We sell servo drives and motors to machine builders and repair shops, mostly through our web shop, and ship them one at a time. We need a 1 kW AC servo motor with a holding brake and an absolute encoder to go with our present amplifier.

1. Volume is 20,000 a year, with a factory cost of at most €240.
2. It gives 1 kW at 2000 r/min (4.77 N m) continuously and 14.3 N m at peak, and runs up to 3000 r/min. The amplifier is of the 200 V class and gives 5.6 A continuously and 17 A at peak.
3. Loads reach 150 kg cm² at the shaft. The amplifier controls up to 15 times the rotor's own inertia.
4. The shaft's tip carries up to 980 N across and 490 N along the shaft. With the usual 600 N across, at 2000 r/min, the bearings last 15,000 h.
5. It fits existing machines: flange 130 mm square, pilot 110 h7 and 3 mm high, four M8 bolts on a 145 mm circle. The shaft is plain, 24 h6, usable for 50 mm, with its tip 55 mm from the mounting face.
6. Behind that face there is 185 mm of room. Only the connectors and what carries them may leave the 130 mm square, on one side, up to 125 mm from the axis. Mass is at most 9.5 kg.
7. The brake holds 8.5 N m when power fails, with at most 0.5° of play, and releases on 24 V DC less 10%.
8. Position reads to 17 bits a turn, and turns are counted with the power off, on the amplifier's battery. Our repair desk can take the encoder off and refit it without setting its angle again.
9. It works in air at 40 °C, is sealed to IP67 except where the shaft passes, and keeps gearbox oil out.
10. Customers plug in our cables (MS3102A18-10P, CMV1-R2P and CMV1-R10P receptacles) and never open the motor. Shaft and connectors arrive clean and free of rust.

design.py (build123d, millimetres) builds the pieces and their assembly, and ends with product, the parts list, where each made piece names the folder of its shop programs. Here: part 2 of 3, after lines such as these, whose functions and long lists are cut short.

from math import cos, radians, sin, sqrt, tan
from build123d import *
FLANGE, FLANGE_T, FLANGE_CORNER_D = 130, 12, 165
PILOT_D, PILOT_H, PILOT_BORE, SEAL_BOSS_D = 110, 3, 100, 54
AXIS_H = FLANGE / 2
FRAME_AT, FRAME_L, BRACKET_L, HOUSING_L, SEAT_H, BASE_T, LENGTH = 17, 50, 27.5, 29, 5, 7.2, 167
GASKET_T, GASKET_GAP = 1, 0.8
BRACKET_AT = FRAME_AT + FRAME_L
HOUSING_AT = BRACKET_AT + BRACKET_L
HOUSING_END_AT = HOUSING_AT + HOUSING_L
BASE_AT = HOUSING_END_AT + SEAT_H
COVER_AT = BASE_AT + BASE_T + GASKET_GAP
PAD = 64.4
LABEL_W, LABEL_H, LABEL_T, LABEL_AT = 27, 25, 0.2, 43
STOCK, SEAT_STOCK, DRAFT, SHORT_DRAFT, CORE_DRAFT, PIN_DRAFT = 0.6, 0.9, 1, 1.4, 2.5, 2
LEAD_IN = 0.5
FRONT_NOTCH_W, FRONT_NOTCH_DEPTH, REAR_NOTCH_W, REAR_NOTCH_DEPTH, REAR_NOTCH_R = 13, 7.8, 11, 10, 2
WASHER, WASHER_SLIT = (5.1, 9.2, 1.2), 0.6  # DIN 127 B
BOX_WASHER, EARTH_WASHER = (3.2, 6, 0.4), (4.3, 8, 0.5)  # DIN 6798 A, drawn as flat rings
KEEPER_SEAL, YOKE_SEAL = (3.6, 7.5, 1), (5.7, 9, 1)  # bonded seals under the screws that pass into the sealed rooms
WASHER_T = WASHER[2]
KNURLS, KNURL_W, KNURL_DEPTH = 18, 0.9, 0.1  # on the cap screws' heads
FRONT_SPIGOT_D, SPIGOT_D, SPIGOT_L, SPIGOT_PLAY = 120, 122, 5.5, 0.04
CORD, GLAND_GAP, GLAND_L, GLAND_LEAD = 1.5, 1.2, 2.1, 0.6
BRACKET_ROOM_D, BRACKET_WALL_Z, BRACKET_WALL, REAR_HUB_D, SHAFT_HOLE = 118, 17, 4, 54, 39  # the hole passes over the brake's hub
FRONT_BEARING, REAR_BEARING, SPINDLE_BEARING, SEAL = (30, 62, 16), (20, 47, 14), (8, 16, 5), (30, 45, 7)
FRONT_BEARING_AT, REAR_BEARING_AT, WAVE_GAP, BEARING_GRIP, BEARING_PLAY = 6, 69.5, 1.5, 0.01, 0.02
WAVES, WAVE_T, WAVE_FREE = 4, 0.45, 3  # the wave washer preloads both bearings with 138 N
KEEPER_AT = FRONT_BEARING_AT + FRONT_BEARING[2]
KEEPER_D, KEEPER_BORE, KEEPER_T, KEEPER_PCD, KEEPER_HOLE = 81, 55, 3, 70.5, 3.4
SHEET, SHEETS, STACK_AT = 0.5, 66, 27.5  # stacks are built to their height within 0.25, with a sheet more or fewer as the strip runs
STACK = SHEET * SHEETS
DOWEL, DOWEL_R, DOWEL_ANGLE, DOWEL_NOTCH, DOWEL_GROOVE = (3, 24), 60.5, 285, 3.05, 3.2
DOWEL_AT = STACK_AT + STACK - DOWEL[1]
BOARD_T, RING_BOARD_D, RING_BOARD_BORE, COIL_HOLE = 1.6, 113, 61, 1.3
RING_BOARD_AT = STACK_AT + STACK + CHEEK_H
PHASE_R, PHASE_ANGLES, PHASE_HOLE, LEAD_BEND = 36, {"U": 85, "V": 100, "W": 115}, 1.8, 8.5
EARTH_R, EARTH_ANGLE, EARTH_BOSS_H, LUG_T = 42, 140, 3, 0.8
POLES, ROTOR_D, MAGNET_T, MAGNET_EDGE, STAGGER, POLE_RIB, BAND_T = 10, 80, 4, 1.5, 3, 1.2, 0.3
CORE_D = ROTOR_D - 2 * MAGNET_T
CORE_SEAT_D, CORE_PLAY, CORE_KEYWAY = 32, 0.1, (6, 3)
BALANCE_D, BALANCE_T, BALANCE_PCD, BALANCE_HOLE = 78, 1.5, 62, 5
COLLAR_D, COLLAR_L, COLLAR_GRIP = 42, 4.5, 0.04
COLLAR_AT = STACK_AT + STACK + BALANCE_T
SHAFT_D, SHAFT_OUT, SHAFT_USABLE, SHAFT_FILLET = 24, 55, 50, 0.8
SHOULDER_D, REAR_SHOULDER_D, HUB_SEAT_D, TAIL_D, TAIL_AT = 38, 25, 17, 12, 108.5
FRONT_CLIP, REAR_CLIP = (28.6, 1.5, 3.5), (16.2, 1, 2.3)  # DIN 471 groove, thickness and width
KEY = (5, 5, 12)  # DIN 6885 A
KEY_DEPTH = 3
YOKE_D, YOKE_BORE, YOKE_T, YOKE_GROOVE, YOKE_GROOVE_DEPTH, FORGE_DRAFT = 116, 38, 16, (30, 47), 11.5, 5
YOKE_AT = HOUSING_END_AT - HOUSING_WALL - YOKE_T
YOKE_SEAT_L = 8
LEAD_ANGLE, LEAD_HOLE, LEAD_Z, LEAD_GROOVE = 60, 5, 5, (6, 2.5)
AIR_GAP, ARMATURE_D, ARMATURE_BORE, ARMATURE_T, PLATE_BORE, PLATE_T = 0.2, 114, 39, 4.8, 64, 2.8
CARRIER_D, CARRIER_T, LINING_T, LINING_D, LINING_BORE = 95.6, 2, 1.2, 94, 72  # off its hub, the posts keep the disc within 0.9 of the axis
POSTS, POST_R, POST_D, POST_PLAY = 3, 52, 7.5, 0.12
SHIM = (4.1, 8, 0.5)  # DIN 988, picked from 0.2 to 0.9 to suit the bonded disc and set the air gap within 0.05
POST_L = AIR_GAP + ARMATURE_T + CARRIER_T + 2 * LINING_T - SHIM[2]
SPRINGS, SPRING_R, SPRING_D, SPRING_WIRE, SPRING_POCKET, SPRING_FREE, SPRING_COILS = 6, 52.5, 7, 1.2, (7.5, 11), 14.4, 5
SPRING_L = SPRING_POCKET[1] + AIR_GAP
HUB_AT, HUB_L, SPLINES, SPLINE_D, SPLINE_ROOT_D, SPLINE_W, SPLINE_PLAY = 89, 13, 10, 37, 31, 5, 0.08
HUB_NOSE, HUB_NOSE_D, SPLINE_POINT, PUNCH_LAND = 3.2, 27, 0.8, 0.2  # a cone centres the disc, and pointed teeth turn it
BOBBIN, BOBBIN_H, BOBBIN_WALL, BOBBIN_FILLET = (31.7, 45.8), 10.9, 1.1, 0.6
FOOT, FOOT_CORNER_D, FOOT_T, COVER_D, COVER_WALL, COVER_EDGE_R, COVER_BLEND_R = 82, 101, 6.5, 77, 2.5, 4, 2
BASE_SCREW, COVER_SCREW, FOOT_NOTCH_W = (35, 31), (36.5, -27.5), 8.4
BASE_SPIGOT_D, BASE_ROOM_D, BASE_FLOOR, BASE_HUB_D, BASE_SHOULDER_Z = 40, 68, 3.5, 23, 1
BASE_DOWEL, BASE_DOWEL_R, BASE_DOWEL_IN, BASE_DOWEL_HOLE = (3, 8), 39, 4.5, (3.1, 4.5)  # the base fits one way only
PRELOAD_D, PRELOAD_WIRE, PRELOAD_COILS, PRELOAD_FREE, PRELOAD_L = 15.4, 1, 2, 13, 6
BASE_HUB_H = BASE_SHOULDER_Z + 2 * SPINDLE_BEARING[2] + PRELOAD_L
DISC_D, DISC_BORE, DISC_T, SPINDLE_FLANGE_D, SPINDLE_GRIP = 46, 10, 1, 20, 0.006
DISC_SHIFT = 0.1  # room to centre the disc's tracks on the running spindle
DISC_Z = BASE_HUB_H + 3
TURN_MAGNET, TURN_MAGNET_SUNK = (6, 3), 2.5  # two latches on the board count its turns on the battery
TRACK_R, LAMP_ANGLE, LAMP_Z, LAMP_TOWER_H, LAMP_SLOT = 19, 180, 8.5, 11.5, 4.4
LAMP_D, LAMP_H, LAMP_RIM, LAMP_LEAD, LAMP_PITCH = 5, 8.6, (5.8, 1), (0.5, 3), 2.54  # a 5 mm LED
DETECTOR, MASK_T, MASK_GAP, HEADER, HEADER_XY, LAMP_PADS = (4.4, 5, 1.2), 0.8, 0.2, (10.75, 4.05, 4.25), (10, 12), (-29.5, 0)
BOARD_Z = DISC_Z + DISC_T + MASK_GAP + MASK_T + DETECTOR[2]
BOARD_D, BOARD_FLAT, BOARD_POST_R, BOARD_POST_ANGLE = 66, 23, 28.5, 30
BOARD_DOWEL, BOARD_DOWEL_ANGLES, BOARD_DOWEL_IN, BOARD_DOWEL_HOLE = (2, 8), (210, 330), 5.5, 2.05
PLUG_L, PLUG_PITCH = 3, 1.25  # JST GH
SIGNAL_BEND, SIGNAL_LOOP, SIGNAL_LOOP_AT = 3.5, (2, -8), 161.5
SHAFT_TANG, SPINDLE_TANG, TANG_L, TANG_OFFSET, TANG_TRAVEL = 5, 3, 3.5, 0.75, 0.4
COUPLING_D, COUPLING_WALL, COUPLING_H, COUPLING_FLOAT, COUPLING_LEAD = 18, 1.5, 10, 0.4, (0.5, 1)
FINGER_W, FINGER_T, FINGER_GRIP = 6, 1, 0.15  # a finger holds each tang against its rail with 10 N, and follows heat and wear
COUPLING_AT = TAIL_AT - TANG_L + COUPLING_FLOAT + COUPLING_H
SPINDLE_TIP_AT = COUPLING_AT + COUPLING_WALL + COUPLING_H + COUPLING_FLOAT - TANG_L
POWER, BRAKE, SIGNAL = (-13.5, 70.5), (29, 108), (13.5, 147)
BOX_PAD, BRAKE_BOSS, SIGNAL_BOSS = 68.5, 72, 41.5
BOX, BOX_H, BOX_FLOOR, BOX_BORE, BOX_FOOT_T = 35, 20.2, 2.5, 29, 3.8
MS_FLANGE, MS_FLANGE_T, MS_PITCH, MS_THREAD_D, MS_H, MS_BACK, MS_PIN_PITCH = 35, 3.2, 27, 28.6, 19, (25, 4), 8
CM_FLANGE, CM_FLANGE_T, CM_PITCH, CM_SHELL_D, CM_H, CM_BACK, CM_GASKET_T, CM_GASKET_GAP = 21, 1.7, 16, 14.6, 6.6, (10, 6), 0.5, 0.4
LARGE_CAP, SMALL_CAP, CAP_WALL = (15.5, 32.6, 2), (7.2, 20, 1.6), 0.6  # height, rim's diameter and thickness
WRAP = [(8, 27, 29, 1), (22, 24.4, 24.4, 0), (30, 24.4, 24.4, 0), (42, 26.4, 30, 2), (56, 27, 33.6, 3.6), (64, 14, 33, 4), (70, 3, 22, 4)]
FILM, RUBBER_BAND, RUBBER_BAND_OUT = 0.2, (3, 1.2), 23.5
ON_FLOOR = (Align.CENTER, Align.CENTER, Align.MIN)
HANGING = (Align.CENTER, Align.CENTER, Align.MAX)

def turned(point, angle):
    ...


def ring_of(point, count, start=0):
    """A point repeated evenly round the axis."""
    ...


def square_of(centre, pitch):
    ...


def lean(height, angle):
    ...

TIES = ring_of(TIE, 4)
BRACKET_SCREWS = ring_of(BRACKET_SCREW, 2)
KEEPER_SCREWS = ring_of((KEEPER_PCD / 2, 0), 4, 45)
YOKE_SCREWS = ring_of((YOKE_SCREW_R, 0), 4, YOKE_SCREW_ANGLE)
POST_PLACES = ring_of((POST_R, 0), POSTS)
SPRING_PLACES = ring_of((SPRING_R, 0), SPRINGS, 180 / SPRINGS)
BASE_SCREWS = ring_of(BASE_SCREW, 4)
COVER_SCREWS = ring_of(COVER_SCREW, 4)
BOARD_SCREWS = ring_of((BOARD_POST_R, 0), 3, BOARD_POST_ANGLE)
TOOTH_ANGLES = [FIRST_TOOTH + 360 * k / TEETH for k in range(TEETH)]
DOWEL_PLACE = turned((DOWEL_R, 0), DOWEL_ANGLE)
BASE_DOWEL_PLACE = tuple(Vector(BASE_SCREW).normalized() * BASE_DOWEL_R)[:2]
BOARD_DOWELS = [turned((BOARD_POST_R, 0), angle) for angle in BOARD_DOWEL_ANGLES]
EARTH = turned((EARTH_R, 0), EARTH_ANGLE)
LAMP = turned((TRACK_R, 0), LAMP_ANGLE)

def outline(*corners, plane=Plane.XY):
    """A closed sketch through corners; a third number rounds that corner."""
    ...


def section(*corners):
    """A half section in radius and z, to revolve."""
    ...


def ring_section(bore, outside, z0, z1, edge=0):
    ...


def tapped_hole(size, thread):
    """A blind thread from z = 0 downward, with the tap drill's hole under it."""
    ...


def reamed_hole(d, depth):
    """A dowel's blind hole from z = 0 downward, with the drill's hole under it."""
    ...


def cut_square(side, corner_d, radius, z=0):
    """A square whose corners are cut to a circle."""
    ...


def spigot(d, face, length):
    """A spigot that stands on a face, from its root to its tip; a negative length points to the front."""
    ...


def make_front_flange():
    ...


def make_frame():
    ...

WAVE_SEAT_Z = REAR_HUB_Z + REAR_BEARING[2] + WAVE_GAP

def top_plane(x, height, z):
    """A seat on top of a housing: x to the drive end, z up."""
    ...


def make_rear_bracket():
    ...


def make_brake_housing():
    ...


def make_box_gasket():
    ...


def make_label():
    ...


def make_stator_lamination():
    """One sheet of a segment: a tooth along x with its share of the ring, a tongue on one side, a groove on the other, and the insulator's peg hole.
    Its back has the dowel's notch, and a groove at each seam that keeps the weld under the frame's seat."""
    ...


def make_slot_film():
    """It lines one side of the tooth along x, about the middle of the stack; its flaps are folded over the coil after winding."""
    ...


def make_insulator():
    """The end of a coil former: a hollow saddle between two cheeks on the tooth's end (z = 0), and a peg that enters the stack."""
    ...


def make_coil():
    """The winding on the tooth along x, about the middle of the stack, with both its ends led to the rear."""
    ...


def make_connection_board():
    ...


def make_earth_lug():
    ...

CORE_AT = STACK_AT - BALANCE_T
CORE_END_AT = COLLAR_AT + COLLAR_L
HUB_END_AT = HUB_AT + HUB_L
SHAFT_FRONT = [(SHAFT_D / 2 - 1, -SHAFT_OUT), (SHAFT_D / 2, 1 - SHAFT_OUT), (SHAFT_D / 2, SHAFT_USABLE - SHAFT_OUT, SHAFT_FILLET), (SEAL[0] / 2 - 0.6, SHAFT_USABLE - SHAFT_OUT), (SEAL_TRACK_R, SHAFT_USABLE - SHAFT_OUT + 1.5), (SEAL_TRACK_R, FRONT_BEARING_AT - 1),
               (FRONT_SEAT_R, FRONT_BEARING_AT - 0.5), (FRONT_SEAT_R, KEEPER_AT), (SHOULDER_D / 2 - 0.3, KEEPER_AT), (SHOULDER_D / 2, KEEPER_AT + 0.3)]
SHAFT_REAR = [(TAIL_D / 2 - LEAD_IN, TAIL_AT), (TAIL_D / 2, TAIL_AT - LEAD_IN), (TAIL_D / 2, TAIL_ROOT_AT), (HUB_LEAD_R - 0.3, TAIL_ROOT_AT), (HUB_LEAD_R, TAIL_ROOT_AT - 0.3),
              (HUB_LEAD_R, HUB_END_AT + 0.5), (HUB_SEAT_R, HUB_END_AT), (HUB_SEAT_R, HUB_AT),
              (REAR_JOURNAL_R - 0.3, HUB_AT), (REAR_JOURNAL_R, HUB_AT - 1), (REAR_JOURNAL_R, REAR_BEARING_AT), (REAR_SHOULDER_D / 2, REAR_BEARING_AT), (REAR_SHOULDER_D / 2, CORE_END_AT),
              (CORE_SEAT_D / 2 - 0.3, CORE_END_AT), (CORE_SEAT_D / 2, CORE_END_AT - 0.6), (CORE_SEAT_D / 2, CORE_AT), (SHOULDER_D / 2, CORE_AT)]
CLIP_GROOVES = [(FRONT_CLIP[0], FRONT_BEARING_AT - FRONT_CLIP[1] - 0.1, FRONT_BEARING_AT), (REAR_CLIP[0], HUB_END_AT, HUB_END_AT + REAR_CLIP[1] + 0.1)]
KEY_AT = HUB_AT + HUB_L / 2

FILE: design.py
KEYWAYS = [(CORE_SEAT_D / 2 - CORE_KEYWAY[1], CORE_KEYWAY[0], CORE_AT, CORE_END_AT + 1), (HUB_SEAT_D / 2 - KEY_DEPTH, KEY[0], KEY_AT - (KEY[2] - KEY[0]) / 2, KEY_AT + (KEY[2] - KEY[0]) / 2)]
CENTRE_D = (5, 2.5)


def make_shaft():
    front, rear = (d / 2 for d in CENTRE_D)
    with BuildPart() as shaft:
        revolve(section((0, lean(front, 60) - SHAFT_OUT), (front, -SHAFT_OUT), *SHAFT_FRONT, *SHAFT_REAR[::-1], (rear, TAIL_AT), (0, TAIL_AT - lean(rear, 60))), Axis.Z)
        for d, z0, z1 in CLIP_GROOVES:
            revolve(ring_section(d, SHOULDER_D, z0, z1), Axis.Z, mode=Mode.SUBTRACT)
        for floor, width, z0, z1 in KEYWAYS:
            with BuildSketch(Plane.YZ.offset(floor)):
                SlotCenterPoint((0, (z0 + z1) / 2), (0, z1), width)
            extrude(amount=10, mode=Mode.SUBTRACT)
        with Locations([(TANG_OFFSET + side * (SHAFT_TANG / 2 + 5), 0, TAIL_AT) for side in (1, -1)]):
            Box(10, 20, TANG_L, align=HANGING, mode=Mode.SUBTRACT)
    return shaft.part


def keyed_bore():
    """The bore of the rotor's sheets, with the tab that lies in the shaft's keyway."""
    with BuildSketch() as bore:
        Circle((CORE_SEAT_D + CORE_PLAY) / 2)
        with Locations((CORE_SEAT_D / 2, 0)):
            RectangleRounded(2 * (CORE_KEYWAY[1] - 0.4), CORE_KEYWAY[0] - CORE_PLAY, 0.5, mode=Mode.SUBTRACT)
    return bore.sketch


def make_rotor_lamination():
    """The poles stand half the stagger off the key, so that the second half of the stack, turned over, gives the rest."""
    bore = keyed_bore()
    with BuildPart() as lamination:
        with BuildSketch():
            Circle(CORE_D / 2)
            with PolarLocations(CORE_D / 2, POLES, STAGGER / 2 + 180 / POLES):
                Rectangle(1.6, POLE_RIB)
            add(bore, mode=Mode.SUBTRACT)
        extrude(amount=SHEET)
    return lamination.part


def make_magnet():
    r, half = CORE_D / 2, 180 / POLES - 1.2
    with BuildPart() as magnet:
        with BuildSketch():
            with BuildLine():
                inner = ThreePointArc(turned((r, 0), -half), (r, 0), turned((r, 0), half))
                outer = ThreePointArc(turned((r + MAGNET_EDGE, 0), -half), (r + MAGNET_T, 0), turned((r + MAGNET_EDGE, 0), half))
                Line(inner @ 0, outer @ 0)
                Line(inner @ 1, outer @ 1)
            make_face()
        extrude(amount=STACK / 2 - 0.1)
    return magnet.part


def make_magnet_band():
    with BuildPart() as band:
        revolve(ring_section(ROTOR_D, ROTOR_D + 2 * BAND_T, 0, STACK), Axis.Z)
    return band.part


def make_balance_plate():
    """The ring of holes takes the balancing putty."""
    bore = keyed_bore()
    with BuildPart() as plate:
        with BuildSketch():
            Circle(BALANCE_D / 2)
            add(bore, mode=Mode.SUBTRACT)
            with PolarLocations(BALANCE_PCD / 2, POLES):
                Circle(BALANCE_HOLE / 2, mode=Mode.SUBTRACT)
        extrude(amount=BALANCE_T)
    return plate.part


def make_rotor_collar():
    r = (CORE_SEAT_D - COLLAR_GRIP) / 2
    with BuildPart() as collar:
        revolve(section((r + 0.7, 0), (COLLAR_D / 2, 0), (COLLAR_D / 2, COLLAR_L), (r + 0.7, COLLAR_L), (r + 0.2, COLLAR_L - 0.4), (r, COLLAR_L - 0.4), (r, 0.4), (r + 0.2, 0.4)), Axis.Z)
    return collar.part


def make_bearing_keeper():
    with BuildPart() as keeper:
        revolve(ring_section(KEEPER_BORE, KEEPER_D, 0, KEEPER_T), Axis.Z)
        with Locations(KEEPER_SCREWS):
            Hole(3 / 2)
    return keeper.part


# ---------------------------------------------------------------- brake

FORGE_STOCK = 1.2
YOKE_SEAT = [(YOKE_D / 2 - LEAD_IN, YOKE_T), (YOKE_D / 2, YOKE_T - LEAD_IN), (YOKE_D / 2, YOKE_T - YOKE_SEAT_L)]
YOKE_RELIEF = [(YOKE_D / 2 - 0.8, 0), (YOKE_D / 2 - 0.3, LEAD_IN), (YOKE_D / 2 - 0.3, YOKE_T - YOKE_SEAT_L - 0.3)]
POST_THREAD = 10
BRAKE_COIL_R = BOBBIN[1] - 0.8


def yoke_groove(z):
    """The coil's groove, as forged, from z down to its floor."""
    a, b = YOKE_GROOVE
    slope = lambda at: lean(at, FORGE_DRAFT)
    return [(a + slope(z), z), (a + slope(YOKE_GROOVE_DEPTH), YOKE_GROOVE_DEPTH, 1.5), (b - slope(YOKE_GROOVE_DEPTH), YOKE_GROOVE_DEPTH, 1.5), (b - slope(z), z)]


def make_brake_yoke():
    """The pole faces lie at z = 0."""
    hole = tapped_hole(4, POST_THREAD)
    with BuildPart() as yoke:
        revolve(section((YOKE_BORE / 2, 0), *yoke_groove(0), *YOKE_RELIEF, *YOKE_SEAT[::-1], (YOKE_BORE / 2, YOKE_T)), Axis.Z)
        with Locations(SPRING_PLACES):
            Cylinder(SPRING_POCKET[0] / 2, SPRING_POCKET[1], align=ON_FLOOR, mode=Mode.SUBTRACT)
        with Locations([Location(p, (180, 0, 0)) for p in POST_PLACES]):
            add(hole, mode=Mode.SUBTRACT)
        with Locations(YOKE_SCREWS):
            Hole(5 / 2)
        with BuildSketch(Plane.YZ.rotated((0, 0, LEAD_ANGLE)).offset(YOKE_GROOVE[1] - 3)):
            with Locations((0, LEAD_Z)):
                Circle(LEAD_HOLE / 2)
        extrude(amount=YOKE_D / 2, mode=Mode.SUBTRACT)
        # The leads lie in this groove while the yoke slides into its housing
        with BuildSketch(Plane.YZ.rotated((0, 0, LEAD_ANGLE)).offset(YOKE_D / 2 - LEAD_GROOVE[1])):
            SlotCenterPoint((0, YOKE_T), (0, LEAD_Z), LEAD_GROOVE[0])
        extrude(amount=YOKE_D / 2, mode=Mode.SUBTRACT)
    return yoke.part


def make_brake_bobbin():
    """Its wider cheek, z = 0, lies toward the armature."""
    a, b, t, h, r = *BOBBIN, BOBBIN_WALL, BOBBIN_H, BOBBIN_FILLET
    with BuildPart() as bobbin:
        revolve(section((a + 0.2, 0, r + t), (b, 0), (b, t - 0.15), (a + t + 0.2, t, r), (a + t + 0.2, h - t, r), (b - 0.4, h - t + 0.15), (b - 0.4, h, 0.6), (a, h, r + t)), Axis.Z)
    return bobbin.part


def make_brake_coil():
    barrel, z0, z1 = BOBBIN[0] + BOBBIN_WALL + 0.2, BOBBIN_WALL, BOBBIN_H - BOBBIN_WALL
    with BuildPart() as coil:
        revolve(section((barrel, z0, BOBBIN_FILLET), (BRAKE_COIL_R, z0), (BRAKE_COIL_R, z1), (barrel, z1, BOBBIN_FILLET)), Axis.Z)
    return coil.part


def make_armature():
    with BuildPart() as armature:
        with BuildSketch():
            Circle(ARMATURE_D / 2)
            Circle(ARMATURE_BORE / 2, mode=Mode.SUBTRACT)
            with PolarLocations(POST_R + 5, POSTS):
                SlotCenterToCenter(10, POST_D + POST_PLAY, mode=Mode.SUBTRACT)
        extrude(amount=ARMATURE_T)
    return armature.part


def make_brake_plate():
    with BuildPart() as plate:
        revolve(ring_section(PLATE_BORE, YOKE_D, 0, PLATE_T), Axis.Z)
        with Locations(POST_PLACES):
            Hole(4.5 / 2)
    return plate.part


def make_brake_post():
    with BuildPart() as post:
        revolve(ring_section(4.3, POST_D, 0, POST_L), Axis.Z)
    return post.part


def make_brake_spring():
    with BuildPart() as spring:
        revolve(ring_section(SPRING_D - 2 * SPRING_WIRE, SPRING_D, 0, SPRING_L), Axis.Z)
    return spring.part


def spline(play=0):
    with BuildSketch() as teeth:
        with PolarLocations(SPLINE_D / 2 - 2, SPLINES, 180 / SPLINES):
            Rectangle(4 + 3 * play, SPLINE_W + play)
        Circle(SPLINE_ROOT_D / 2 + play)
        fillet(teeth.vertices(), 0.7)
    return teeth.sketch


def make_brake_hub():
    """Its nose, toward the rear, leads the friction disc onto the teeth; each slope ends in a small flat for the punch."""
    teeth, bore, root, tip, full = spline(), HUB_SEAT_D / 2, SPLINE_ROOT_D / 2, SPLINE_D / 2, HUB_L - HUB_NOSE
    point = [(SPLINE_W / 2 - PUNCH_LAND, full), (SPLINE_POINT / 2, HUB_L), (SPLINE_W, HUB_L), (SPLINE_W, full)]
    with BuildPart() as bevels:
        for side in (1, -1):
            extrude(outline(*[(side * y, z) for y, z in point], plane=Plane.YZ.offset(HUB_NOSE_D / 2 - 1)), tip - HUB_NOSE_D / 2 + 2)
    with BuildPart() as hub:
        extrude(teeth, HUB_L)
        with PolarLocations(0, SPLINES, 180 / SPLINES):
            add(bevels.part, mode=Mode.SUBTRACT)
        revolve(section((0, full), (root - PUNCH_LAND, full), (HUB_NOSE_D / 2, HUB_L), (0, HUB_L)), Axis.Z)
        revolve(section((tip - PUNCH_LAND, full), (tip + 1, full), (tip + 1, HUB_L), (root, HUB_L)), Axis.Z, mode=Mode.SUBTRACT)
        revolve(section((0, 0), (bore + 0.7, 0), (bore + PUNCH_LAND, 0.4), (bore, 0.4), (bore, HUB_L), (0, HUB_L)), Axis.Z, mode=Mode.SUBTRACT)
        with Locations((bore, 0)):
            Box(2 * (KEY[1] - KEY_DEPTH + 0.3), KEY[0] + 0.02, HUB_L, align=ON_FLOOR, mode=Mode.SUBTRACT)
    return hub.part


def make_disc_carrier():
    teeth = spline(SPLINE_PLAY)
    with BuildPart() as carrier:
        with BuildSketch():
            Circle(CARRIER_D / 2)
            add(teeth, mode=Mode.SUBTRACT)
        extrude(amount=CARRIER_T)
    return carrier.part


def make_brake_lining():
    with BuildPart() as lining:
        revolve(ring_section(LINING_BORE, LINING_D, 0, LINING_T), Axis.Z)
    return lining.part


# ---------------------------------------------------------------- encoder

BASE_FRONT = [(FOOT_CORNER_D / 2 + 1, 0), *spigot(BASE_SPIGOT_D, 0, -SPIGOT_L), (BASE_SPIGOT_D / 2 - 5, -SPIGOT_L)]
SPINDLE_SEAT_R = (SPINDLE_BEARING[1] + BEARING_PLAY) / 2
BASE_BORE = [(SPINDLE_SEAT_R + 0.4, BASE_HUB_H), (SPINDLE_SEAT_R, BASE_HUB_H - 0.4), (SPINDLE_SEAT_R, BASE_SHOULDER_Z)]
BOARD_THREAD = 6


def base_casting():
    hub, room, top, nose = BASE_HUB_D / 2, BASE_ROOM_D / 2, -SPIGOT_L - STOCK, BASE_SPIGOT_D / 2 + STOCK
    with BuildPart() as casting:
        extrude(cut_square(FOOT, FOOT_CORNER_D, 1.5, -STOCK), BASE_T + STOCK, taper=2)
        revolve(section((0, BASE_FLOOR), (room - 0.3, BASE_FLOOR, 1), (room, BASE_T), (0, BASE_T)), Axis.Z, mode=Mode.SUBTRACT)
        revolve(section((0, top), (nose - 0.15, top), (nose, -STOCK), (hub + 0.5, BASE_FLOOR), (hub, BASE_HUB_H), (0, BASE_HUB_H)), Axis.Z)
        for places, r in ((BOARD_SCREWS, 3), (BOARD_DOWELS, 2.5)):
            with Locations([(*p, BASE_FLOOR) for p in places]):
                Cone(r + 0.7, r, BOARD_Z + STOCK - BASE_FLOOR, align=ON_FLOOR)
        # The lamp's rim rests on a ledge; its sleeved leads leave by the slot under it
        with Locations((*LAMP, BASE_FLOOR)):
            Cone(4.9, 4.6, LAMP_TOWER_H - BASE_FLOOR, align=ON_FLOOR)
        with Locations((*LAMP, LAMP_Z)):
            Cone(LAMP_RIM[0] / 2 + 0.05, LAMP_RIM[0] / 2 + 0.2, LAMP_TOWER_H - LAMP_Z, align=ON_FLOOR, mode=Mode.SUBTRACT)
        with BuildSketch(Plane.XY.offset(BASE_FLOOR)):
            SlotCenterPoint(turned((TRACK_R + 3, 0), LAMP_ANGLE), LAMP, LAMP_SLOT - 0.4)
        extrude(amount=LAMP_TOWER_H - BASE_FLOOR, taper=-CORE_DRAFT, mode=Mode.SUBTRACT)
        revolve(section((0, top), (nose - 3.8, top), (nose - 4.1, -STOCK, 1), (SPINDLE_SEAT_R - 1, -STOCK), (SPINDLE_SEAT_R - 1.1, BASE_SHOULDER_Z + STOCK), (SPINDLE_SEAT_R - 0.7, BASE_SHOULDER_Z + STOCK), (SPINDLE_SEAT_R - 0.15, BASE_HUB_H), (0, BASE_HUB_H)), Axis.Z, mode=Mode.SUBTRACT)
    return casting.part


def make_encoder_base():
    hole, dowel_hole = tapped_hole(3, BOARD_THREAD), reamed_hole(BOARD_DOWEL[0], BOARD_DOWEL_IN)
    with BuildPart() as base:
        add(base_casting())
        revolve(section(*BASE_FRONT, (BASE_FRONT[-1][0], -10), (BASE_FRONT[0][0], -10)), Axis.Z, mode=Mode.SUBTRACT)
        revolve(section((0, BASE_HUB_H), *BASE_BORE, (0, BASE_SHOULDER_Z)), Axis.Z, mode=Mode.SUBTRACT)
        with Locations((0, 0, BOARD_Z)):
            Cylinder(BASE_ROOM_D / 2, STOCK + 1, align=ON_FLOOR, mode=Mode.SUBTRACT)
            with Locations(BOARD_SCREWS):
                add(hole, mode=Mode.SUBTRACT)
            with Locations(BOARD_DOWELS):
                add(dowel_hole, mode=Mode.SUBTRACT)
        with Locations(BASE_DOWEL_PLACE):
            Cylinder(BASE_DOWEL_HOLE[0] / 2, BASE_DOWEL_HOLE[1], align=ON_FLOOR, mode=Mode.SUBTRACT)
        with Locations(BASE_SCREWS):
            Hole(4.5 / 2)
        with Locations(COVER_SCREWS):
            Hole(3 / 2)
    return base.part


def cover_foot():
    """The cover's foot is notched round the heads of the base's screws."""
    x, y, r, side = *BASE_SCREW, FOOT_NOTCH_W / 2, FOOT / 2
    quarter = [(side, y - r, 0.8), (x - r, y - r, r - 0.5), (x - r, side - 2.6, 0.8), (x - r - 2.6, side, 1.5)]
    return outline(*[(*turned(c, angle), c[2]) for angle in range(0, 360, 90) for c in quarter])


def foot_pockets():
    """They core the foot's ears from the gasket's side, outside the sealing land."""
    edge = FOOT / 2 - 2
    beside_screw = [(edge, -9.5), (edge, -23.8), (32.6, -24.5), (32.6, -28.4), (26, -28.4)]
    beside_notch = [(edge, 9.5), (edge, 24.6), (29.4, 24.6)]
    beside_boss = [(29.4, -24), (32.6, -24), (32.6, -28.4), (26, -28.4)]
    with BuildPart() as pockets:
        for corners, angles in ((beside_screw, (0, 180, 270)), (beside_boss, (90,)), (beside_notch, (0, 90, 180, 270))):
            for angle in angles:
                extrude(outline(*[turned(c, angle) for c in corners]), FOOT_T - COVER_WALL, taper=DRAFT)
        fillet([edge for edge in pockets.edges() if abs((edge % 0.5).Z) > 0.5], 0.6)
    return pockets.part


COVER_L = LENGTH - COVER_AT
SIGNAL_Z = SIGNAL[1] - COVER_AT
SIGNAL_HOLE, SIGNAL_PILOT = CM_BACK[0] + 0.6, (2, 6.5)


def cover_pins():
    """The receptacle's hole and the pilots of its screws, formed from above."""
    with BuildPart() as pins:
        with Locations(top_plane(SIGNAL[0], SIGNAL_BOSS, SIGNAL_Z)):
            Cone(SIGNAL_HOLE / 2, SIGNAL_HOLE / 2 + 0.2, 12, align=HANGING)
            with Locations(square_of((0, 0), CM_PITCH)):
                Cone(SIGNAL_PILOT[0] / 2 - 0.05, SIGNAL_PILOT[0] / 2 + 0.05, SIGNAL_PILOT[1], align=HANGING)
    return pins.part


def cover_room():
    r, end = COVER_D / 2 - COVER_WALL, COVER_L - COVER_WALL
    x, under_screws = SIGNAL[0] - CM_PITCH / 2, SIGNAL_BOSS - SIGNAL_PILOT[1] - 1.2
    with BuildPart() as room:
        revolve(section((0, 0), (r + 0.25, 0), (r - 0.25, end, 1.2), (0, end)), Axis.Z)
        extrude(outline((SIGNAL[0] - 5.6, 30), (SIGNAL[0] + 5.6, 30), (SIGNAL[0] + 5.6, SIGNAL_BOSS - 3, 1), (SIGNAL[0] - 5.6, SIGNAL_BOSS - 3, 1)), 2 * SIGNAL_Z - COVER_WALL, taper=DRAFT)
        extrude(outline((SIGNAL[0], 24), (SIGNAL[0] + 8.4, 24), (SIGNAL[0] + 8.4, under_screws, 1), (SIGNAL[0], under_screws)), 2 * SIGNAL_Z - COVER_WALL, taper=DRAFT)
        extrude(outline((x - 2.4, under_screws), (x - 2.4, SIGNAL_BOSS), (x + 2.4, SIGNAL_BOSS), (x + 2.4, under_screws)), COVER_L, taper=-0.6, mode=Mode.SUBTRACT)
    return room.part


def make_encoder_cover():
    r, half = COVER_D / 2, CM_FLANGE / 2 + 0.3
    boss = outline((SIGNAL[0] - half, 28), (SIGNAL[0] + half, 28), (SIGNAL[0] + half, SIGNAL_BOSS + 1), (SIGNAL[0] - half, SIGNAL_BOSS + 1))
    with BuildPart() as cover:
        revolve(section((0, 0), (r + 0.25, 0), (r - 0.25, COVER_L, COVER_EDGE_R), (0, COVER_L)), Axis.Z)
        extrude(boss, SIGNAL_Z + half, taper=DRAFT)
        fillet(cover.edges().sort_by_distance((SIGNAL[0] + half, sqrt(r**2 - (SIGNAL[0] + half) ** 2), SIGNAL_Z))[0], COVER_BLEND_R)
        extrude(cover_foot(), FOOT_T, taper=DRAFT)
        with Locations(top_plane(0, SIGNAL_BOSS, 0)):
            Box(FLANGE, FLANGE, 5, align=ON_FLOOR, mode=Mode.SUBTRACT)
        add(cover_room(), mode=Mode.SUBTRACT)
        add(cover_pins(), mode=Mode.SUBTRACT)
        add(foot_pockets(), mode=Mode.SUBTRACT)
        with Locations(COVER_SCREWS):
            Cone(1.8, 1.7, FOOT_T, align=ON_FLOOR, mode=Mode.SUBTRACT)
    return cover.part


def make_cover_gasket():
    foot = cover_foot()
    with BuildPart() as gasket:
        with BuildSketch():
            add(foot)
            Circle(BASE_ROOM_D / 2 + 1, mode=Mode.SUBTRACT)
            with Locations(COVER_SCREWS):
                Circle(3.4 / 2, mode=Mode.SUBTRACT)
        extrude(amount=GASKET_T)
    return gasket.part


SPINDLE_TIP_Z = SPINDLE_TIP_AT - BASE_AT
SPINDLE_END_Z, DISC_PILOT_R, MAGNET_SEAT_D = DISC_Z + DISC_T + 0.5, DISC_BORE / 2 - DISC_SHIFT, TURN_MAGNET[0] + 0.05
SPINDLE_R = (SPINDLE_BEARING[0] + SPINDLE_GRIP) / 2
SPINDLE_FRONT = [(SPINDLE_R - 0.4, SPINDLE_TIP_Z), (SPINDLE_R, SPINDLE_TIP_Z + 0.4), (SPINDLE_R, BASE_HUB_H), (5.2, BASE_HUB_H), (5.2, BASE_HUB_H + 1), (SPINDLE_FLANGE_D / 2, BASE_HUB_H + 1)]
SPINDLE_REAR = [(DISC_PILOT_R - 0.3, SPINDLE_END_Z), (DISC_PILOT_R, SPINDLE_END_Z - 0.3), (DISC_PILOT_R, DISC_Z), (SPINDLE_FLANGE_D / 2, DISC_Z)]
E_CLIP = (6, 12, 0.7)  # DIN 6799 groove, outside and thickness


def make_encoder_spindle():
    with BuildPart() as spindle:
        revolve(section((0, SPINDLE_TIP_Z), *SPINDLE_FRONT, *SPINDLE_REAR[::-1], (0, SPINDLE_END_Z)), Axis.Z)
        with Locations((0, 0, SPINDLE_END_Z)):
            Cylinder(MAGNET_SEAT_D / 2, TURN_MAGNET_SUNK, align=HANGING, mode=Mode.SUBTRACT)
        revolve(ring_section(E_CLIP[0], E_CLIP[1], BASE_SHOULDER_Z - E_CLIP[2] - 0.05, BASE_SHOULDER_Z), Axis.Z, mode=Mode.SUBTRACT)
        with Locations([(0, TANG_OFFSET + side * (SPINDLE_TANG / 2 + 5), SPINDLE_TIP_Z) for side in (1, -1)]):
            Box(20, 10, TANG_L, align=ON_FLOOR, mode=Mode.SUBTRACT)
    return spindle.part


def make_spindle_spring():
    with BuildPart() as spring:
        revolve(ring_section(PRELOAD_D - 2 * PRELOAD_WIRE, PRELOAD_D, 0, PRELOAD_L), Axis.Z)
    return spring.part


def tang_pocket(width, length):
    """On z = 0, for a tang along y: a rail and two end walls in one, and a finger that is drawn as moulded, before the tang bends it back."""
    rail, finger, end = TANG_OFFSET - width / 2, TANG_OFFSET + width / 2 - FINGER_GRIP, length / 2 + TANG_TRAVEL
    (wide, deep), h, seat, draft = COUPLING_LEAD, COUPLING_H, COUPLING_H - TANG_L, lean(COUPLING_H, 0.6)
    with BuildPart() as pocket:
        extrude(outline((rail - COUPLING_WALL, -end - COUPLING_WALL, COUPLING_WALL), (finger, -end - COUPLING_WALL), (finger, end + COUPLING_WALL), (rail - COUPLING_WALL, end + COUPLING_WALL, COUPLING_WALL)), h, taper=0.6)
        for z, out in ((0, -draft), (seat, 0), (h - deep, 0), (h, wide)):
            with BuildSketch(Plane.XY.offset(z)):
                with Locations((rail - out, 0)):
                    Rectangle(COUPLING_D, 2 * (end + out), align=(Align.MIN, Align.CENTER))
        loft(ruled=True, mode=Mode.SUBTRACT)
        blade = [(finger - draft, 0), (finger, seat), (finger, h - deep), (finger + 0.4, h), (finger + FINGER_T - draft, h), (finger + FINGER_T, 0)]
        extrude(outline(*blade, plane=Plane.XZ), FINGER_W / 2, both=True)
    return pocket.part


def make_coupling():
    """The shaft's pocket lies under the web, and the spindle's above it and across."""
    for_shaft, for_spindle = tang_pocket(SHAFT_TANG, TAIL_D), tang_pocket(SPINDLE_TANG, SPINDLE_BEARING[0])
    with BuildPart() as coupling:
        Cylinder(COUPLING_D / 2, COUPLING_WALL, align=ON_FLOOR)
        with Locations(Rot(180, 0, 0)):
            add(for_shaft)
        with Locations(Location((0, 0, COUPLING_WALL), 90)):
            add(for_spindle)
    return coupling.part


def make_code_disc():
    with BuildPart() as disc:
        revolve(ring_section(DISC_BORE, DISC_D, 0, DISC_T), Axis.Z)
    return disc.part


def make_lamp():
    with BuildPart() as lamp:
        revolve(section((0, 0), (LAMP_RIM[0] / 2, 0), (LAMP_RIM[0] / 2, LAMP_RIM[1]), (LAMP_D / 2, LAMP_RIM[1]), (LAMP_D / 2, LAMP_H, 2.4), (0, LAMP_H)), Axis.Z)
        with GridLocations(0, LAMP_PITCH, 1, 2):
            Box(LAMP_LEAD[0], *LAMP_LEAD, align=HANGING)
    return lamp.part


def make_turn_magnet():
    with BuildPart() as magnet:
        Cylinder(TURN_MAGNET[0] / 2, TURN_MAGNET[1], align=ON_FLOOR)
    return magnet.part


def make_detector():
    with BuildPart() as detector:
        Box(*DETECTOR, align=HANGING)
    return detector.part


def make_mask():
    with BuildPart() as mask:
        Box(DETECTOR[0], DETECTOR[1], MASK_T, align=HANGING)
    return mask.part


def make_header():
    # The header and the harness's plug are drawn as one piece
    with BuildPart() as header:
        Box(*HEADER, align=ON_FLOOR)
        with Locations((0, HEADER[1] / 2, HEADER[2] / 2)):
            Box(HEADER[0] - 2, 2 * PLUG_L, HEADER[2] - 1.2)
    return header.part

LAMP_WIRES = [(LAMP_PADS[0], LAMP_PADS[1] + side * LAMP_PITCH / 2) for side in (1, -1)]


def make_encoder_board():
    with BuildPart() as board:
        with BuildSketch():
            Circle(BOARD_D / 2)
            with Locations((0, BOARD_FLAT)):
                Rectangle(BOARD_D, BOARD_D, align=(Align.CENTER, Align.MIN), mode=Mode.SUBTRACT)
            with Locations(BOARD_SCREWS):
                Circle(3.2 / 2, mode=Mode.SUBTRACT)
            with Locations(BOARD_DOWELS):
                Circle(BOARD_DOWEL_HOLE / 2, mode=Mode.SUBTRACT)
            with Locations(LAMP_WIRES):
                Circle(1 / 2, mode=Mode.SUBTRACT)
        extrude(amount=BOARD_T)
    return board.part


# ---------------------------------------------------------------- bought parts

def receptacle_flange(side, pitch, hole):
    with BuildSketch() as flange:
        RectangleRounded(side, side, (side - pitch) / 2)
        with Locations(square_of((0, 0), pitch)):
            Circle(hole / 2, mode=Mode.SUBTRACT)
    return flange.sketch


# Insert 18-10: contacts A to D run clockwise from the key, seen on the pins
MS_PINS = square_of((0, 0), MS_PIN_PITCH)[::-1]
SIGNAL_PINS = [(-1.1, 0), (1.1, 0), *ring_of((3.4, 0), 8, 22.5)]
CUP_L = 4


def make_power_receptacle():
    r, top = MS_THREAD_D / 2, MS_FLANGE_T + MS_H
    crests = [p for k in range(10) for p in ((r, MS_FLANGE_T + 1.6 + 1.41 * k), (r - 0.7, MS_FLANGE_T + 2.2 + 1.41 * k), (r, MS_FLANGE_T + 2.8 + 1.41 * k))]
    with BuildPart() as receptacle:
        extrude(receptacle_flange(MS_FLANGE, MS_PITCH, 3.2), MS_FLANGE_T)
        revolve(section((0, -MS_BACK[1]), (MS_BACK[0] / 2, -MS_BACK[1]), (MS_BACK[0] / 2, 0), (r, 0), *crests, (r, top - 0.8), (r - 0.8, top), (12, top), (12, MS_FLANGE_T + 3), (0, MS_FLANGE_T + 3)), Axis.Z)
        with Locations(MS_PINS):
            Cylinder(1.2, top - 3, align=ON_FLOOR)
            Cylinder(1.8, MS_BACK[1] + CUP_L, align=HANGING)
        with Locations((11.6, 0, 0)):
            Box(1.6, 1.6, top - 1, align=ON_FLOOR)
    return receptacle.part


def small_receptacle(pins, pin_d):
    r, top = CM_SHELL_D / 2, CM_FLANGE_T + CM_H
    with BuildPart() as receptacle:
        extrude(receptacle_flange(CM_FLANGE, CM_PITCH, 2.7), CM_FLANGE_T)
        revolve(section((0, -CM_BACK[1]), (CM_BACK[0] / 2, -CM_BACK[1]), (CM_BACK[0] / 2, 0), (r, 0), (r, top - 0.4), (r - 0.4, top), (r - 1.3, top), (r - 1.3, CM_FLANGE_T), (0, CM_FLANGE_T)), Axis.Z)
        with Locations(pins):
            Cylinder(pin_d / 2, top - 1.5, align=ON_FLOOR)
            Cylinder(pin_d / 2 + 0.2, CM_BACK[1] + 2, align=HANGING)
        with Locations((r - 1.5, 0, 0)):
            Box(1, 1.2, top - 1, align=ON_FLOOR)
    return receptacle.part


def make_brake_receptacle():
    return small_receptacle([(-1.5, 0), (1.5, 0)], 1.4)


def make_signal_receptacle():
    return small_receptacle(SIGNAL_PINS, 0.8)


def flange_gasket(side, pitch, hole, bore, thickness):
    with BuildPart() as gasket:
        extrude(receptacle_flange(side, pitch, hole), thickness)
        Hole(bore / 2)
    return gasket.part


def make_power_gasket():
    return flange_gasket(MS_FLANGE, MS_PITCH, 3.2, MS_BACK[0] + 1, GASKET_T)


def make_small_gasket():
    return flange_gasket(CM_FLANGE, CM_PITCH, 2.7, CM_BACK[0] + 1, CM_GASKET_T)


def cap(shell_d, height, rim_d, rim_t):
    """z = 0 is the inside of its lid."""
    r = shell_d / 2 - 0.02
    with BuildPart() as cup:
        revolve(section((0, 0), (r, 0), (r, 0.8 - height), (r + CAP_WALL, 0.8 - height), (r + CAP_WALL + 0.1, -0.4 - rim_t, 2), (rim_d / 2, 0.8 - rim_t, 0.6), (rim_d / 2, 0.8, 0.9), (0, 0.8)), Axis.Z)
    return cup.part


def make_large_cap():
    return cap(MS_THREAD_D, *LARGE_CAP)


def make_small_cap():
    return cap(CM_SHELL_D, *SMALL_CAP)


def make_shaft_wrap():
    # A film bag with a flat sealed end; its creases are left off
    with BuildPart() as wrap:
        for film, mode in ((0, Mode.ADD), (FILM, Mode.SUBTRACT)):
            for out, width, height, rise in WRAP:
                with BuildSketch(Plane.XY.offset(-out + film * (out == WRAP[-1][0]))):
                    with Locations((0, rise)):
                        Ellipse(width / 2 - film, height / 2 - film)
            loft(ruled=True, mode=mode)
    return wrap.part


def make_rubber_band():
    with BuildPart() as band:
        revolve(ring_section(WRAP[1][1] - 0.04, WRAP[1][1] + 2 * RUBBER_BAND[1], 0, RUBBER_BAND[0]), Axis.Z)
    return band.part


def bearing_split(size):
    return size[0] + 0.32 * (size[1] - size[0])


def ball_row(size, play=0):
    # The balls are drawn as one ring
    with BuildPart() as row:
        with Locations((0, 0, size[2] / 2)):
            Torus((size[0] + size[1]) / 4, 0.14 * (size[1] - size[0]) + play)
    return row.part


def inner_ring(size):
    with BuildPart() as ring:
        r, split, w, edge = size[0] / 2, bearing_split(size) / 2, size[2], min(size[2] / 15, 1)
        revolve(section((r + edge, 0), (split, 0), (split, w), (r + edge, w), (r, w - edge), (r, edge)), Axis.Z)
        add(ball_row(size, 0.05), mode=Mode.SUBTRACT)
    return ring.part


def outer_ring(size):
    """With its balls and seals."""
    r, split, w, edge = size[1] / 2, bearing_split(size) / 2 + 0.05, size[2], min(size[2] / 15, 1)
    lip = r - 0.16 * (size[1] - size[0])
    with BuildPart() as ring:
        revolve(section((split, 0.3), (lip, 0.3), (lip, 0), (r - edge, 0), (r, edge), (r, w - edge), (r - edge, w), (lip, w), (lip, w - 0.3), (split, w - 0.3)), Axis.Z)
        add(ball_row(size))
    return ring.part


def make_oil_seal():
    """Its open side and its lip face outward, toward the gearbox's oil."""
    a, b, w = SEAL[0] / 2, SEAL[1] / 2 + 0.05, SEAL[2]
    with BuildPart() as seal:
        revolve(section((b - 1.6, 0), (b, 0), (b, w - 0.6), (b - 0.4, w), (a + 0.8, w), (a + 0.8, 4), (a - 0.15, 2), (a + 0.8, 0.8), (a + 2.8, 0.8), (a + 2.8, w - 1.6), (b - 1.6, w - 1.6)), Axis.Z)
    return seal.part


def o_ring(bore):
    with BuildPart() as ring:
        Torus((bore + CORD) / 2, CORD / 2)
    return ring.part


def make_wave_washer():
    # It is drawn only 0.2 higher than the gap that it presses in
    t, height = WAVE_T, WAVE_GAP + 0.2
    with BuildPart() as washer:
        rims = [Edge.make_spline([(*turned((d / 2, 0), angle), (height - t) * (1 + cos(radians(WAVES * angle))) / 2) for angle in range(0, 360, 15)], periodic=True) for d in (REAR_BEARING[1] - 7, REAR_BEARING[1] - 0.6)]
        extrude(Face.make_surface_from_curves(*rims), t, dir=(0, 0, 1))
    return washer.part


def circlip(groove, thickness, width):
    r = groove / 2
    with BuildPart() as clip:
        with BuildSketch():
            with Locations((width / 5, 0)):
                Circle(r + width * 0.8)
            with Locations(turned((r + width * 0.65, 0), 180 - 360 / groove), turned((r + width * 0.65, 0), 180 + 360 / groove)):
                Circle(width * 0.6)
                Circle(width * 0.28, mode=Mode.SUBTRACT)
            Circle(r, mode=Mode.SUBTRACT)
            Rectangle(groove, 2.6, align=(Align.MAX, Align.CENTER), mode=Mode.SUBTRACT)
        extrude(amount=thickness)
    return clip.part


def make_e_clip():
    with BuildPart() as clip:
        with BuildSketch():
            Circle(E_CLIP[1] / 2)
            Circle(E_CLIP[0] / 2, mode=Mode.SUBTRACT)
            Rectangle(5.26, E_CLIP[1], align=(Align.CENTER, Align.MIN), mode=Mode.SUBTRACT)
        extrude(amount=E_CLIP[2])
    return clip.part


def make_key():
    with BuildPart() as key:
        with BuildSketch(Plane.YZ):
            SlotOverall(KEY[2], KEY[0], rotation=90)
        extrude(amount=KEY[1])
    return key.part


def flat_ring(bore, outside, thickness):
    with BuildPart() as ring:
        revolve(ring_section(bore, outside, 0, thickness), Axis.Z)
    return ring.part


def make_spring_washer():
    with BuildPart() as washer:
        revolve(ring_section(*WASHER[:2], 0, WASHER_T), Axis.Z)
        Box(WASHER[1], WASHER_SLIT, WASHER_T, align=(Align.MIN, Align.CENTER, Align.MIN), mode=Mode.SUBTRACT)
    return washer.part


def dowel_pin(d, length):
    r, edge = d / 2, d / 10
    with BuildPart() as dowel:
        revolve(section((0, 0), (r - edge, 0), (r, edge), (r, length - edge), (r - edge, length), (0, length)), Axis.Z)
    return dowel.part


def shank(d, length):
    return [(0, -length), (0.38 * d, -length), (d / 2, 0.12 * d - length), (d / 2, 0)]


def cap_screw(d, length):
    head, key = {4: (7, 3), 5: (8.5, 4)}[d]
    groove = outline((head / 2 - KNURL_DEPTH, 0), (head / 2, -KNURL_W / 2), (head / 2 + KNURL_DEPTH, 0), (head / 2, KNURL_W / 2))
    with BuildPart() as screw:
        revolve(section(*shank(d, length), (head / 2, 0), (head / 2, 0.9 * d), (0.45 * head, d), (0, d)), Axis.Z)
        with BuildSketch(Plane.XY.offset(d)):
            RegularPolygon(key / 2, 6, major_radius=False)
        extrude(amount=-0.55 * d, mode=Mode.SUBTRACT)
        with BuildSketch(Plane.XY.offset(d)):
            with PolarLocations(0, KNURLS):
                add(groove)
        extrude(amount=-0.85 * d, mode=Mode.SUBTRACT)
    return screw.part


def button_screw(d, length):
    head, high, key = {3: (5.7, 1.65, 2), 4: (7.6, 2.2, 2.5)}[d]
    with BuildPart() as screw:
        revolve(section(*shank(d, length), (head / 2, 0), (head / 2, 0.15 * high), (0.39 * head, 0.76 * high, d / 2), (0.22 * head, high), (0, high)), Axis.Z)
        with BuildSketch(Plane.XY.offset(high)):
            RegularPolygon(key / 2, 6, major_radius=False)
        extrude(amount=-d / 3, mode=Mode.SUBTRACT)
    return screw.part


def pan_screw(d, length, tapping=False):
    head, high = (4.8, 2.07) if tapping else {2.5: (5, 2.1), 3: (5.6, 2.4), 4: (8, 3.1)}[d]
    tip = [(0, -length), (0.1 * d, -length), (d / 2, 0.8 * d - length), (d / 2, 0)] if tapping else shank(d, length)
    with BuildPart() as screw:
        revolve(section(*tip, (head / 2, 0), (head / 2, high, 0.55 * high), (0, high)), Axis.Z)
        with Locations((0, 0, high)):
            for angle in (0, 90):
                Box(0.5 * head, 0.12 * head, 0.55 * high, rotation=(0, 0, angle), align=HANGING, mode=Mode.SUBTRACT)
    return screw.part


# ---------------------------------------------------------------- the motor

AXIS = Plane((0, 0, AXIS_H), (0, -1, 0), (-1, 0, 0)).location
FORWARD, BACK, UP, DOWN = [1, 0, 0], [-1, 0, 0], [0, 0, 1], [0, 0, -1]


def at(depth, place=(0, 0), turn=0, flip=False):
    """A place on the shaft's axis; flip turns the piece's z to the front."""
    return AXIS * Pos(*place, depth) * Rot(0, 0, turn) * Rot(180 * flip, 0, 0)


def on_top(receptacle, height, place=(0, 0)):
    return Pos(place[0] - receptacle[1], place[1] - receptacle[0], AXIS_H + height)


def spot(x, y, depth):
    return [-depth, -x, AXIS_H + y]


def copies(name, count, first=1):
    return [f"{name}-{k}" for k in range(first, first + count)]


def lead(d, colour, *points):
    return {"d": d, "finish": f"{colour} plastic", "through": [["stator", *p] for p in points]}


def onto_board(x, y):
    """A phase lead's last bend, down from the window into its hole in the connection board."""
    return [spot(x, y + LEAD_BEND, RING_BOARD_AT + BOARD_T + LEAD_BEND), DOWN], [spot(x, y, RING_BOARD_AT + BOARD_T), FORWARD]


def signal_way(k, cup):
    """An encoder lead from its solder cup, with the loop behind the board that lets it be plugged in while the cover is off."""
    side, bend, (cx, cy), loop_at = (k - 2.5) * PLUG_PITCH, SIGNAL_BEND, SIGNAL_LOOP, SIGNAL_LOOP_AT
    pin, plug, plug_at = SIGNAL[0] + side, HEADER_XY[0] + side, BOARD_AT + BOARD_T + HEADER[2] / 2
    top, mouth, far = SIGNAL_SEAT - CM_BACK[1] - 2, HEADER_XY[1] + HEADER[1] / 2 + PLUG_L, 2 * cx - pin
    cup_x, cup_at = SIGNAL[0] - cup[1], SIGNAL[1] - cup[0]
    way = [(cup_x, top, cup_at, DOWN), (pin, top - bend - 0.5, cup_at + bend + 0.5, BACK), (pin, top - bend - 0.5, loop_at - bend, BACK), (pin, top - 2 * bend - 0.5, loop_at, DOWN),
           (pin, cy, loop_at, DOWN), (cx, cy + cx - pin, loop_at, [0, 1, 0]), (far, cy, loop_at, UP), (far, mouth, loop_at - 2, UP),
           ((far + plug) / 2, mouth + (plug - far) / 2, plug_at + 1, [0, -1, 0]), (plug, mouth, plug_at, DOWN)]
    return [[spot(x, y, depth), heading] for x, y, depth, heading in way]


ARMATURE_AT = YOKE_AT - AIR_GAP - ARMATURE_T
CARRIER_AT = ARMATURE_AT - LINING_T - CARRIER_T
PLATE_AT = YOKE_AT - POST_L - SHIM[2] - PLATE_T
BOARD_AT = BASE_AT + BOARD_Z
EARTH_AT, EARTH_TURN = BRACKET_AT + BRACKET_WALL_Z - EARTH_BOSS_H, 65
BOX_SEAT = BOX_PAD + GASKET_GAP
POWER_SEAT, BRAKE_SEAT, SIGNAL_SEAT = BOX_SEAT + BOX_H + GASKET_GAP, BRAKE_BOSS + CM_GASKET_GAP, SIGNAL_BOSS + CM_GASKET_GAP
SQUEEZE, CM_SQUEEZE = (GASKET_T - GASKET_GAP) / 2, (CM_GASKET_T - CM_GASKET_GAP) / 2
SMALL_SEATS = [(BRAKE, BRAKE_SEAT), (SIGNAL, SIGNAL_SEAT)]

if __name__ == "__main__":
    stator_lamination, rotor_lamination, insulator, coil, magnet = make_stator_lamination(), make_rotor_lamination(), make_insulator(), make_coil(), make_magnet()
    balance_plate, lining, post, spring, washer = make_balance_plate(), make_brake_lining(), make_brake_post(), make_brake_spring(), make_spring_washer()
    keeper_seal, yoke_seal, shim, box_washer = flat_ring(*KEEPER_SEAL), flat_ring(*YOKE_SEAL), flat_ring(*SHIM), flat_ring(*BOX_WASHER)
    small_gasket, small_cap, housing_o_ring = make_small_gasket(), make_small_cap(), o_ring(SPIGOT_D)
    slot_film, spindle_inner, spindle_outer, board_dowel = make_slot_film(), inner_ring(SPINDLE_BEARING), outer_ring(SPINDLE_BEARING), dowel_pin(*BOARD_DOWEL)
    flange_screw, bracket_screw, housing_bolt, yoke_screw = cap_screw(5, 20), cap_screw(5, 40), cap_screw(5, 70), cap_screw(5, 12)
    keeper_screw, post_screw, base_screw = button_screw(3, KEEPER_AT + KEEPER_T), button_screw(4, 20), cap_screw(4, 12)
    cover_screw, box_screw, board_screw, brake_screw, signal_screw = pan_screw(3, 12), pan_screw(3, 10), pan_screw(3, 6), pan_screw(2.5, 6), pan_screw(2.5, 8, tapping=True)
    spindle_bearings_at = [BASE_AT + BASE_SHOULDER_Z + k * (SPINDLE_BEARING[2] + PRELOAD_L) for k in (0, 1)]

    assembly = Compound(children=[
        at(0) * make_front_flange(),  # Front flange-1
        at(FRAME_AT) * make_frame(),  # Frame-1
        at(BRACKET_AT) * make_rear_bracket(),  # Rear bracket-1
        at(HOUSING_AT) * make_brake_housing(),  # Brake housing-1
        Pos(-LABEL_AT, -PAD, AXIS_H) * Rot(90, 0, 0) * make_label(),  # Label-1
        at(FRAME_AT + GLAND_L / 2) * o_ring(FRONT_SPIGOT_D),  # Flange O-ring-1
        *[at(depth - GLAND_L / 2) * housing_o_ring for depth in (BRACKET_AT, HOUSING_AT)],  # Housing O-ring
        at(BASE_AT - GLAND_L / 2) * o_ring(BASE_SPIGOT_D),  # Encoder O-ring-1
        *[at(FRONT_NOTCH_DEPTH - WASHER_T, p, flip=True) * flange_screw for p in TIES],  # Flange screw
        *[at(HOUSING_AT + WASHER_T, p) * bracket_screw for p in BRACKET_SCREWS],  # Bracket screw
        *[at(HOUSING_END_AT + WASHER_T, p) * housing_bolt for p in TIES],  # Housing bolt
        *[at(HOUSING_END_AT + YOKE_SEAL[2], p) * yoke_screw for p in YOKE_SCREWS],  # Yoke screw
        *[at(HOUSING_END_AT, p) * yoke_seal for p in YOKE_SCREWS],  # Yoke screw seal
        *[at(FRONT_NOTCH_DEPTH - WASHER_T, p) * washer for p in TIES],  # Spring washer
        *[at(HOUSING_AT, p) * washer for p in BRACKET_SCREWS],  # Spring washer
        *[at(HOUSING_END_AT, p) * washer for p in TIES],  # Spring washer

        *[at(STACK_AT + k * SHEET, turn=angle) * stator_lamination for angle in TOOTH_ANGLES for k in range(SHEETS)],  # Stator lamination
        *[at(STACK_AT + STACK / 2, turn=angle, flip=flip) * slot_film for flip in (False, True) for angle in TOOTH_ANGLES],  # Slot film
        *[at(STACK_AT, turn=angle) * insulator for angle in TOOTH_ANGLES],  # Insulator
        *[at(STACK_AT + STACK, turn=angle, flip=True) * insulator for angle in TOOTH_ANGLES],  # Insulator
        *[at(STACK_AT + STACK / 2, turn=angle) * coil for angle in TOOTH_ANGLES],  # Stator coil
        at(DOWEL_AT, DOWEL_PLACE) * dowel_pin(*DOWEL),  # Stator dowel-1
        at(RING_BOARD_AT) * make_connection_board(),  # Connection board-1
        at(EARTH_AT, EARTH, EARTH_TURN, flip=True) * make_earth_lug(),  # Earth lug-1
        at(EARTH_AT - LUG_T, EARTH, flip=True) * flat_ring(*EARTH_WASHER),  # Earth washer-1
        at(EARTH_AT - LUG_T - EARTH_WASHER[2], EARTH, flip=True) * pan_screw(4, 8),  # Earth screw-1

        at(0) * make_shaft(),  # Shaft-1
        *[at(depth) * balance_plate for depth in (CORE_AT, STACK_AT + STACK)],  # Balance plate
        *[at(STACK_AT + k * SHEET) * rotor_lamination for k in range(SHEETS // 2)],  # Rotor lamination
        *[at(STACK_AT + (k + 1) * SHEET, flip=True) * rotor_lamination for k in range(SHEETS // 2, SHEETS)],  # Rotor lamination
        *[at(STACK_AT, turn=STAGGER / 2 + 360 * k / POLES) * magnet for k in range(POLES)],  # Magnet
        *[at(STACK_AT + STACK, turn=360 * k / POLES - STAGGER / 2, flip=True) * magnet for k in range(POLES)],  # Magnet
        at(STACK_AT) * make_magnet_band(),  # Magnet band-1
        at(COLLAR_AT) * make_rotor_collar(),  # Rotor collar-1
        at(FRONT_BEARING_AT) * inner_ring(FRONT_BEARING),  # Front bearing inner-1
        at(FRONT_BEARING_AT) * outer_ring(FRONT_BEARING),  # Front bearing outer-1
        at(REAR_BEARING_AT) * inner_ring(REAR_BEARING),  # Rear bearing inner-1
        at(REAR_BEARING_AT) * outer_ring(REAR_BEARING),  # Rear bearing outer-1
        at(FRONT_BEARING_AT - FRONT_CLIP[1]) * circlip(*FRONT_CLIP),  # Bearing circlip-1
        at(KEEPER_AT) * make_bearing_keeper(),  # Bearing keeper-1
        *[at(0, p, flip=True) * keeper_screw for p in KEEPER_SCREWS],  # Keeper screw
        *[at(0, p) * keeper_seal for p in KEEPER_SCREWS],  # Keeper screw seal
        at(BRACKET_AT + WAVE_SEAT_Z, flip=True) * make_wave_washer(),  # Wave washer-1
        at(-PILOT_H) * make_oil_seal(),  # Oil seal-1

        at(KEY_AT, (HUB_SEAT_D / 2 - KEY_DEPTH, 0)) * make_key(),  # Hub key-1
        at(HUB_AT) * make_brake_hub(),  # Brake hub-1
        at(HUB_END_AT) * circlip(*REAR_CLIP),  # Hub circlip-1
        at(CARRIER_AT) * make_disc_carrier(),  # Disc carrier-1
        *[at(depth) * lining for depth in (CARRIER_AT - LINING_T, CARRIER_AT + CARRIER_T)],  # Brake lining
        at(YOKE_AT) * make_brake_yoke(),  # Brake yoke-1
        at(YOKE_AT + YOKE_GROOVE_DEPTH - BOBBIN_H) * make_brake_bobbin(),  # Brake bobbin-1
        at(YOKE_AT + YOKE_GROOVE_DEPTH - BOBBIN_H) * make_brake_coil(),  # Brake coil-1
        *[at(YOKE_AT - AIR_GAP, p) * spring for p in SPRING_PLACES],  # Brake spring
        at(ARMATURE_AT) * make_armature(),  # Armature-1
        *[at(YOKE_AT - POST_L, p) * post for p in POST_PLACES],  # Brake post
        *[at(PLATE_AT + PLATE_T, p) * shim for p in POST_PLACES],  # Gap shim
        at(PLATE_AT) * make_brake_plate(),  # Brake plate-1
        *[at(PLATE_AT, p, flip=True) * post_screw for p in POST_PLACES],  # Post screw

        at(COUPLING_AT) * make_coupling(),  # Coupling disc-1
        at(BASE_AT - BASE_DOWEL_IN, BASE_DOWEL_PLACE) * dowel_pin(*BASE_DOWEL),  # Base dowel-1
        at(BASE_AT) * make_encoder_base(),  # Encoder base-1
        *[at(BASE_AT + BASE_T, p) * base_screw for p in BASE_SCREWS],  # Base screw
        at(BASE_AT) * make_encoder_spindle(),  # Encoder spindle-1
        *[at(depth) * spindle_inner for depth in spindle_bearings_at],  # Spindle bearing inner
        *[at(depth) * spindle_outer for depth in spindle_bearings_at],  # Spindle bearing outer
        at(spindle_bearings_at[1] - PRELOAD_L) * make_spindle_spring(),  # Spindle spring-1
        at(BASE_AT + BASE_SHOULDER_Z - E_CLIP[2]) * make_e_clip(),  # Spindle clip-1
        at(BASE_AT + DISC_Z) * make_code_disc(),  # Code disc-1
        at(BASE_AT + SPINDLE_END_Z - TURN_MAGNET_SUNK) * make_turn_magnet(),  # Turn magnet-1
        at(BASE_AT + LAMP_Z, LAMP) * make_lamp(),  # Encoder lamp-1
        *[at(BOARD_AT - BOARD_DOWEL_IN, p) * board_dowel for p in BOARD_DOWELS],  # Board dowel
        at(BOARD_AT) * make_encoder_board(),  # Encoder board-1
        at(BOARD_AT, LAMP) * make_detector(),  # Detector-1
        at(BOARD_AT - DETECTOR[2], LAMP) * make_mask(),  # Detector mask-1
        at(BOARD_AT + BOARD_T, HEADER_XY) * make_header(),  # Board connector-1
        *[at(BOARD_AT + BOARD_T, p) * board_screw for p in BOARD_SCREWS],  # Board screw
        at(BASE_AT + BASE_T - SQUEEZE) * make_cover_gasket(),  # Cover gasket-1
        at(COVER_AT) * make_encoder_cover(),  # Encoder cover-1
        *[at(COVER_AT + FOOT_T, p) * cover_screw for p in COVER_SCREWS],  # Cover screw

        on_top(POWER, BOX_PAD - SQUEEZE) * make_box_gasket(),  # Box gasket-1
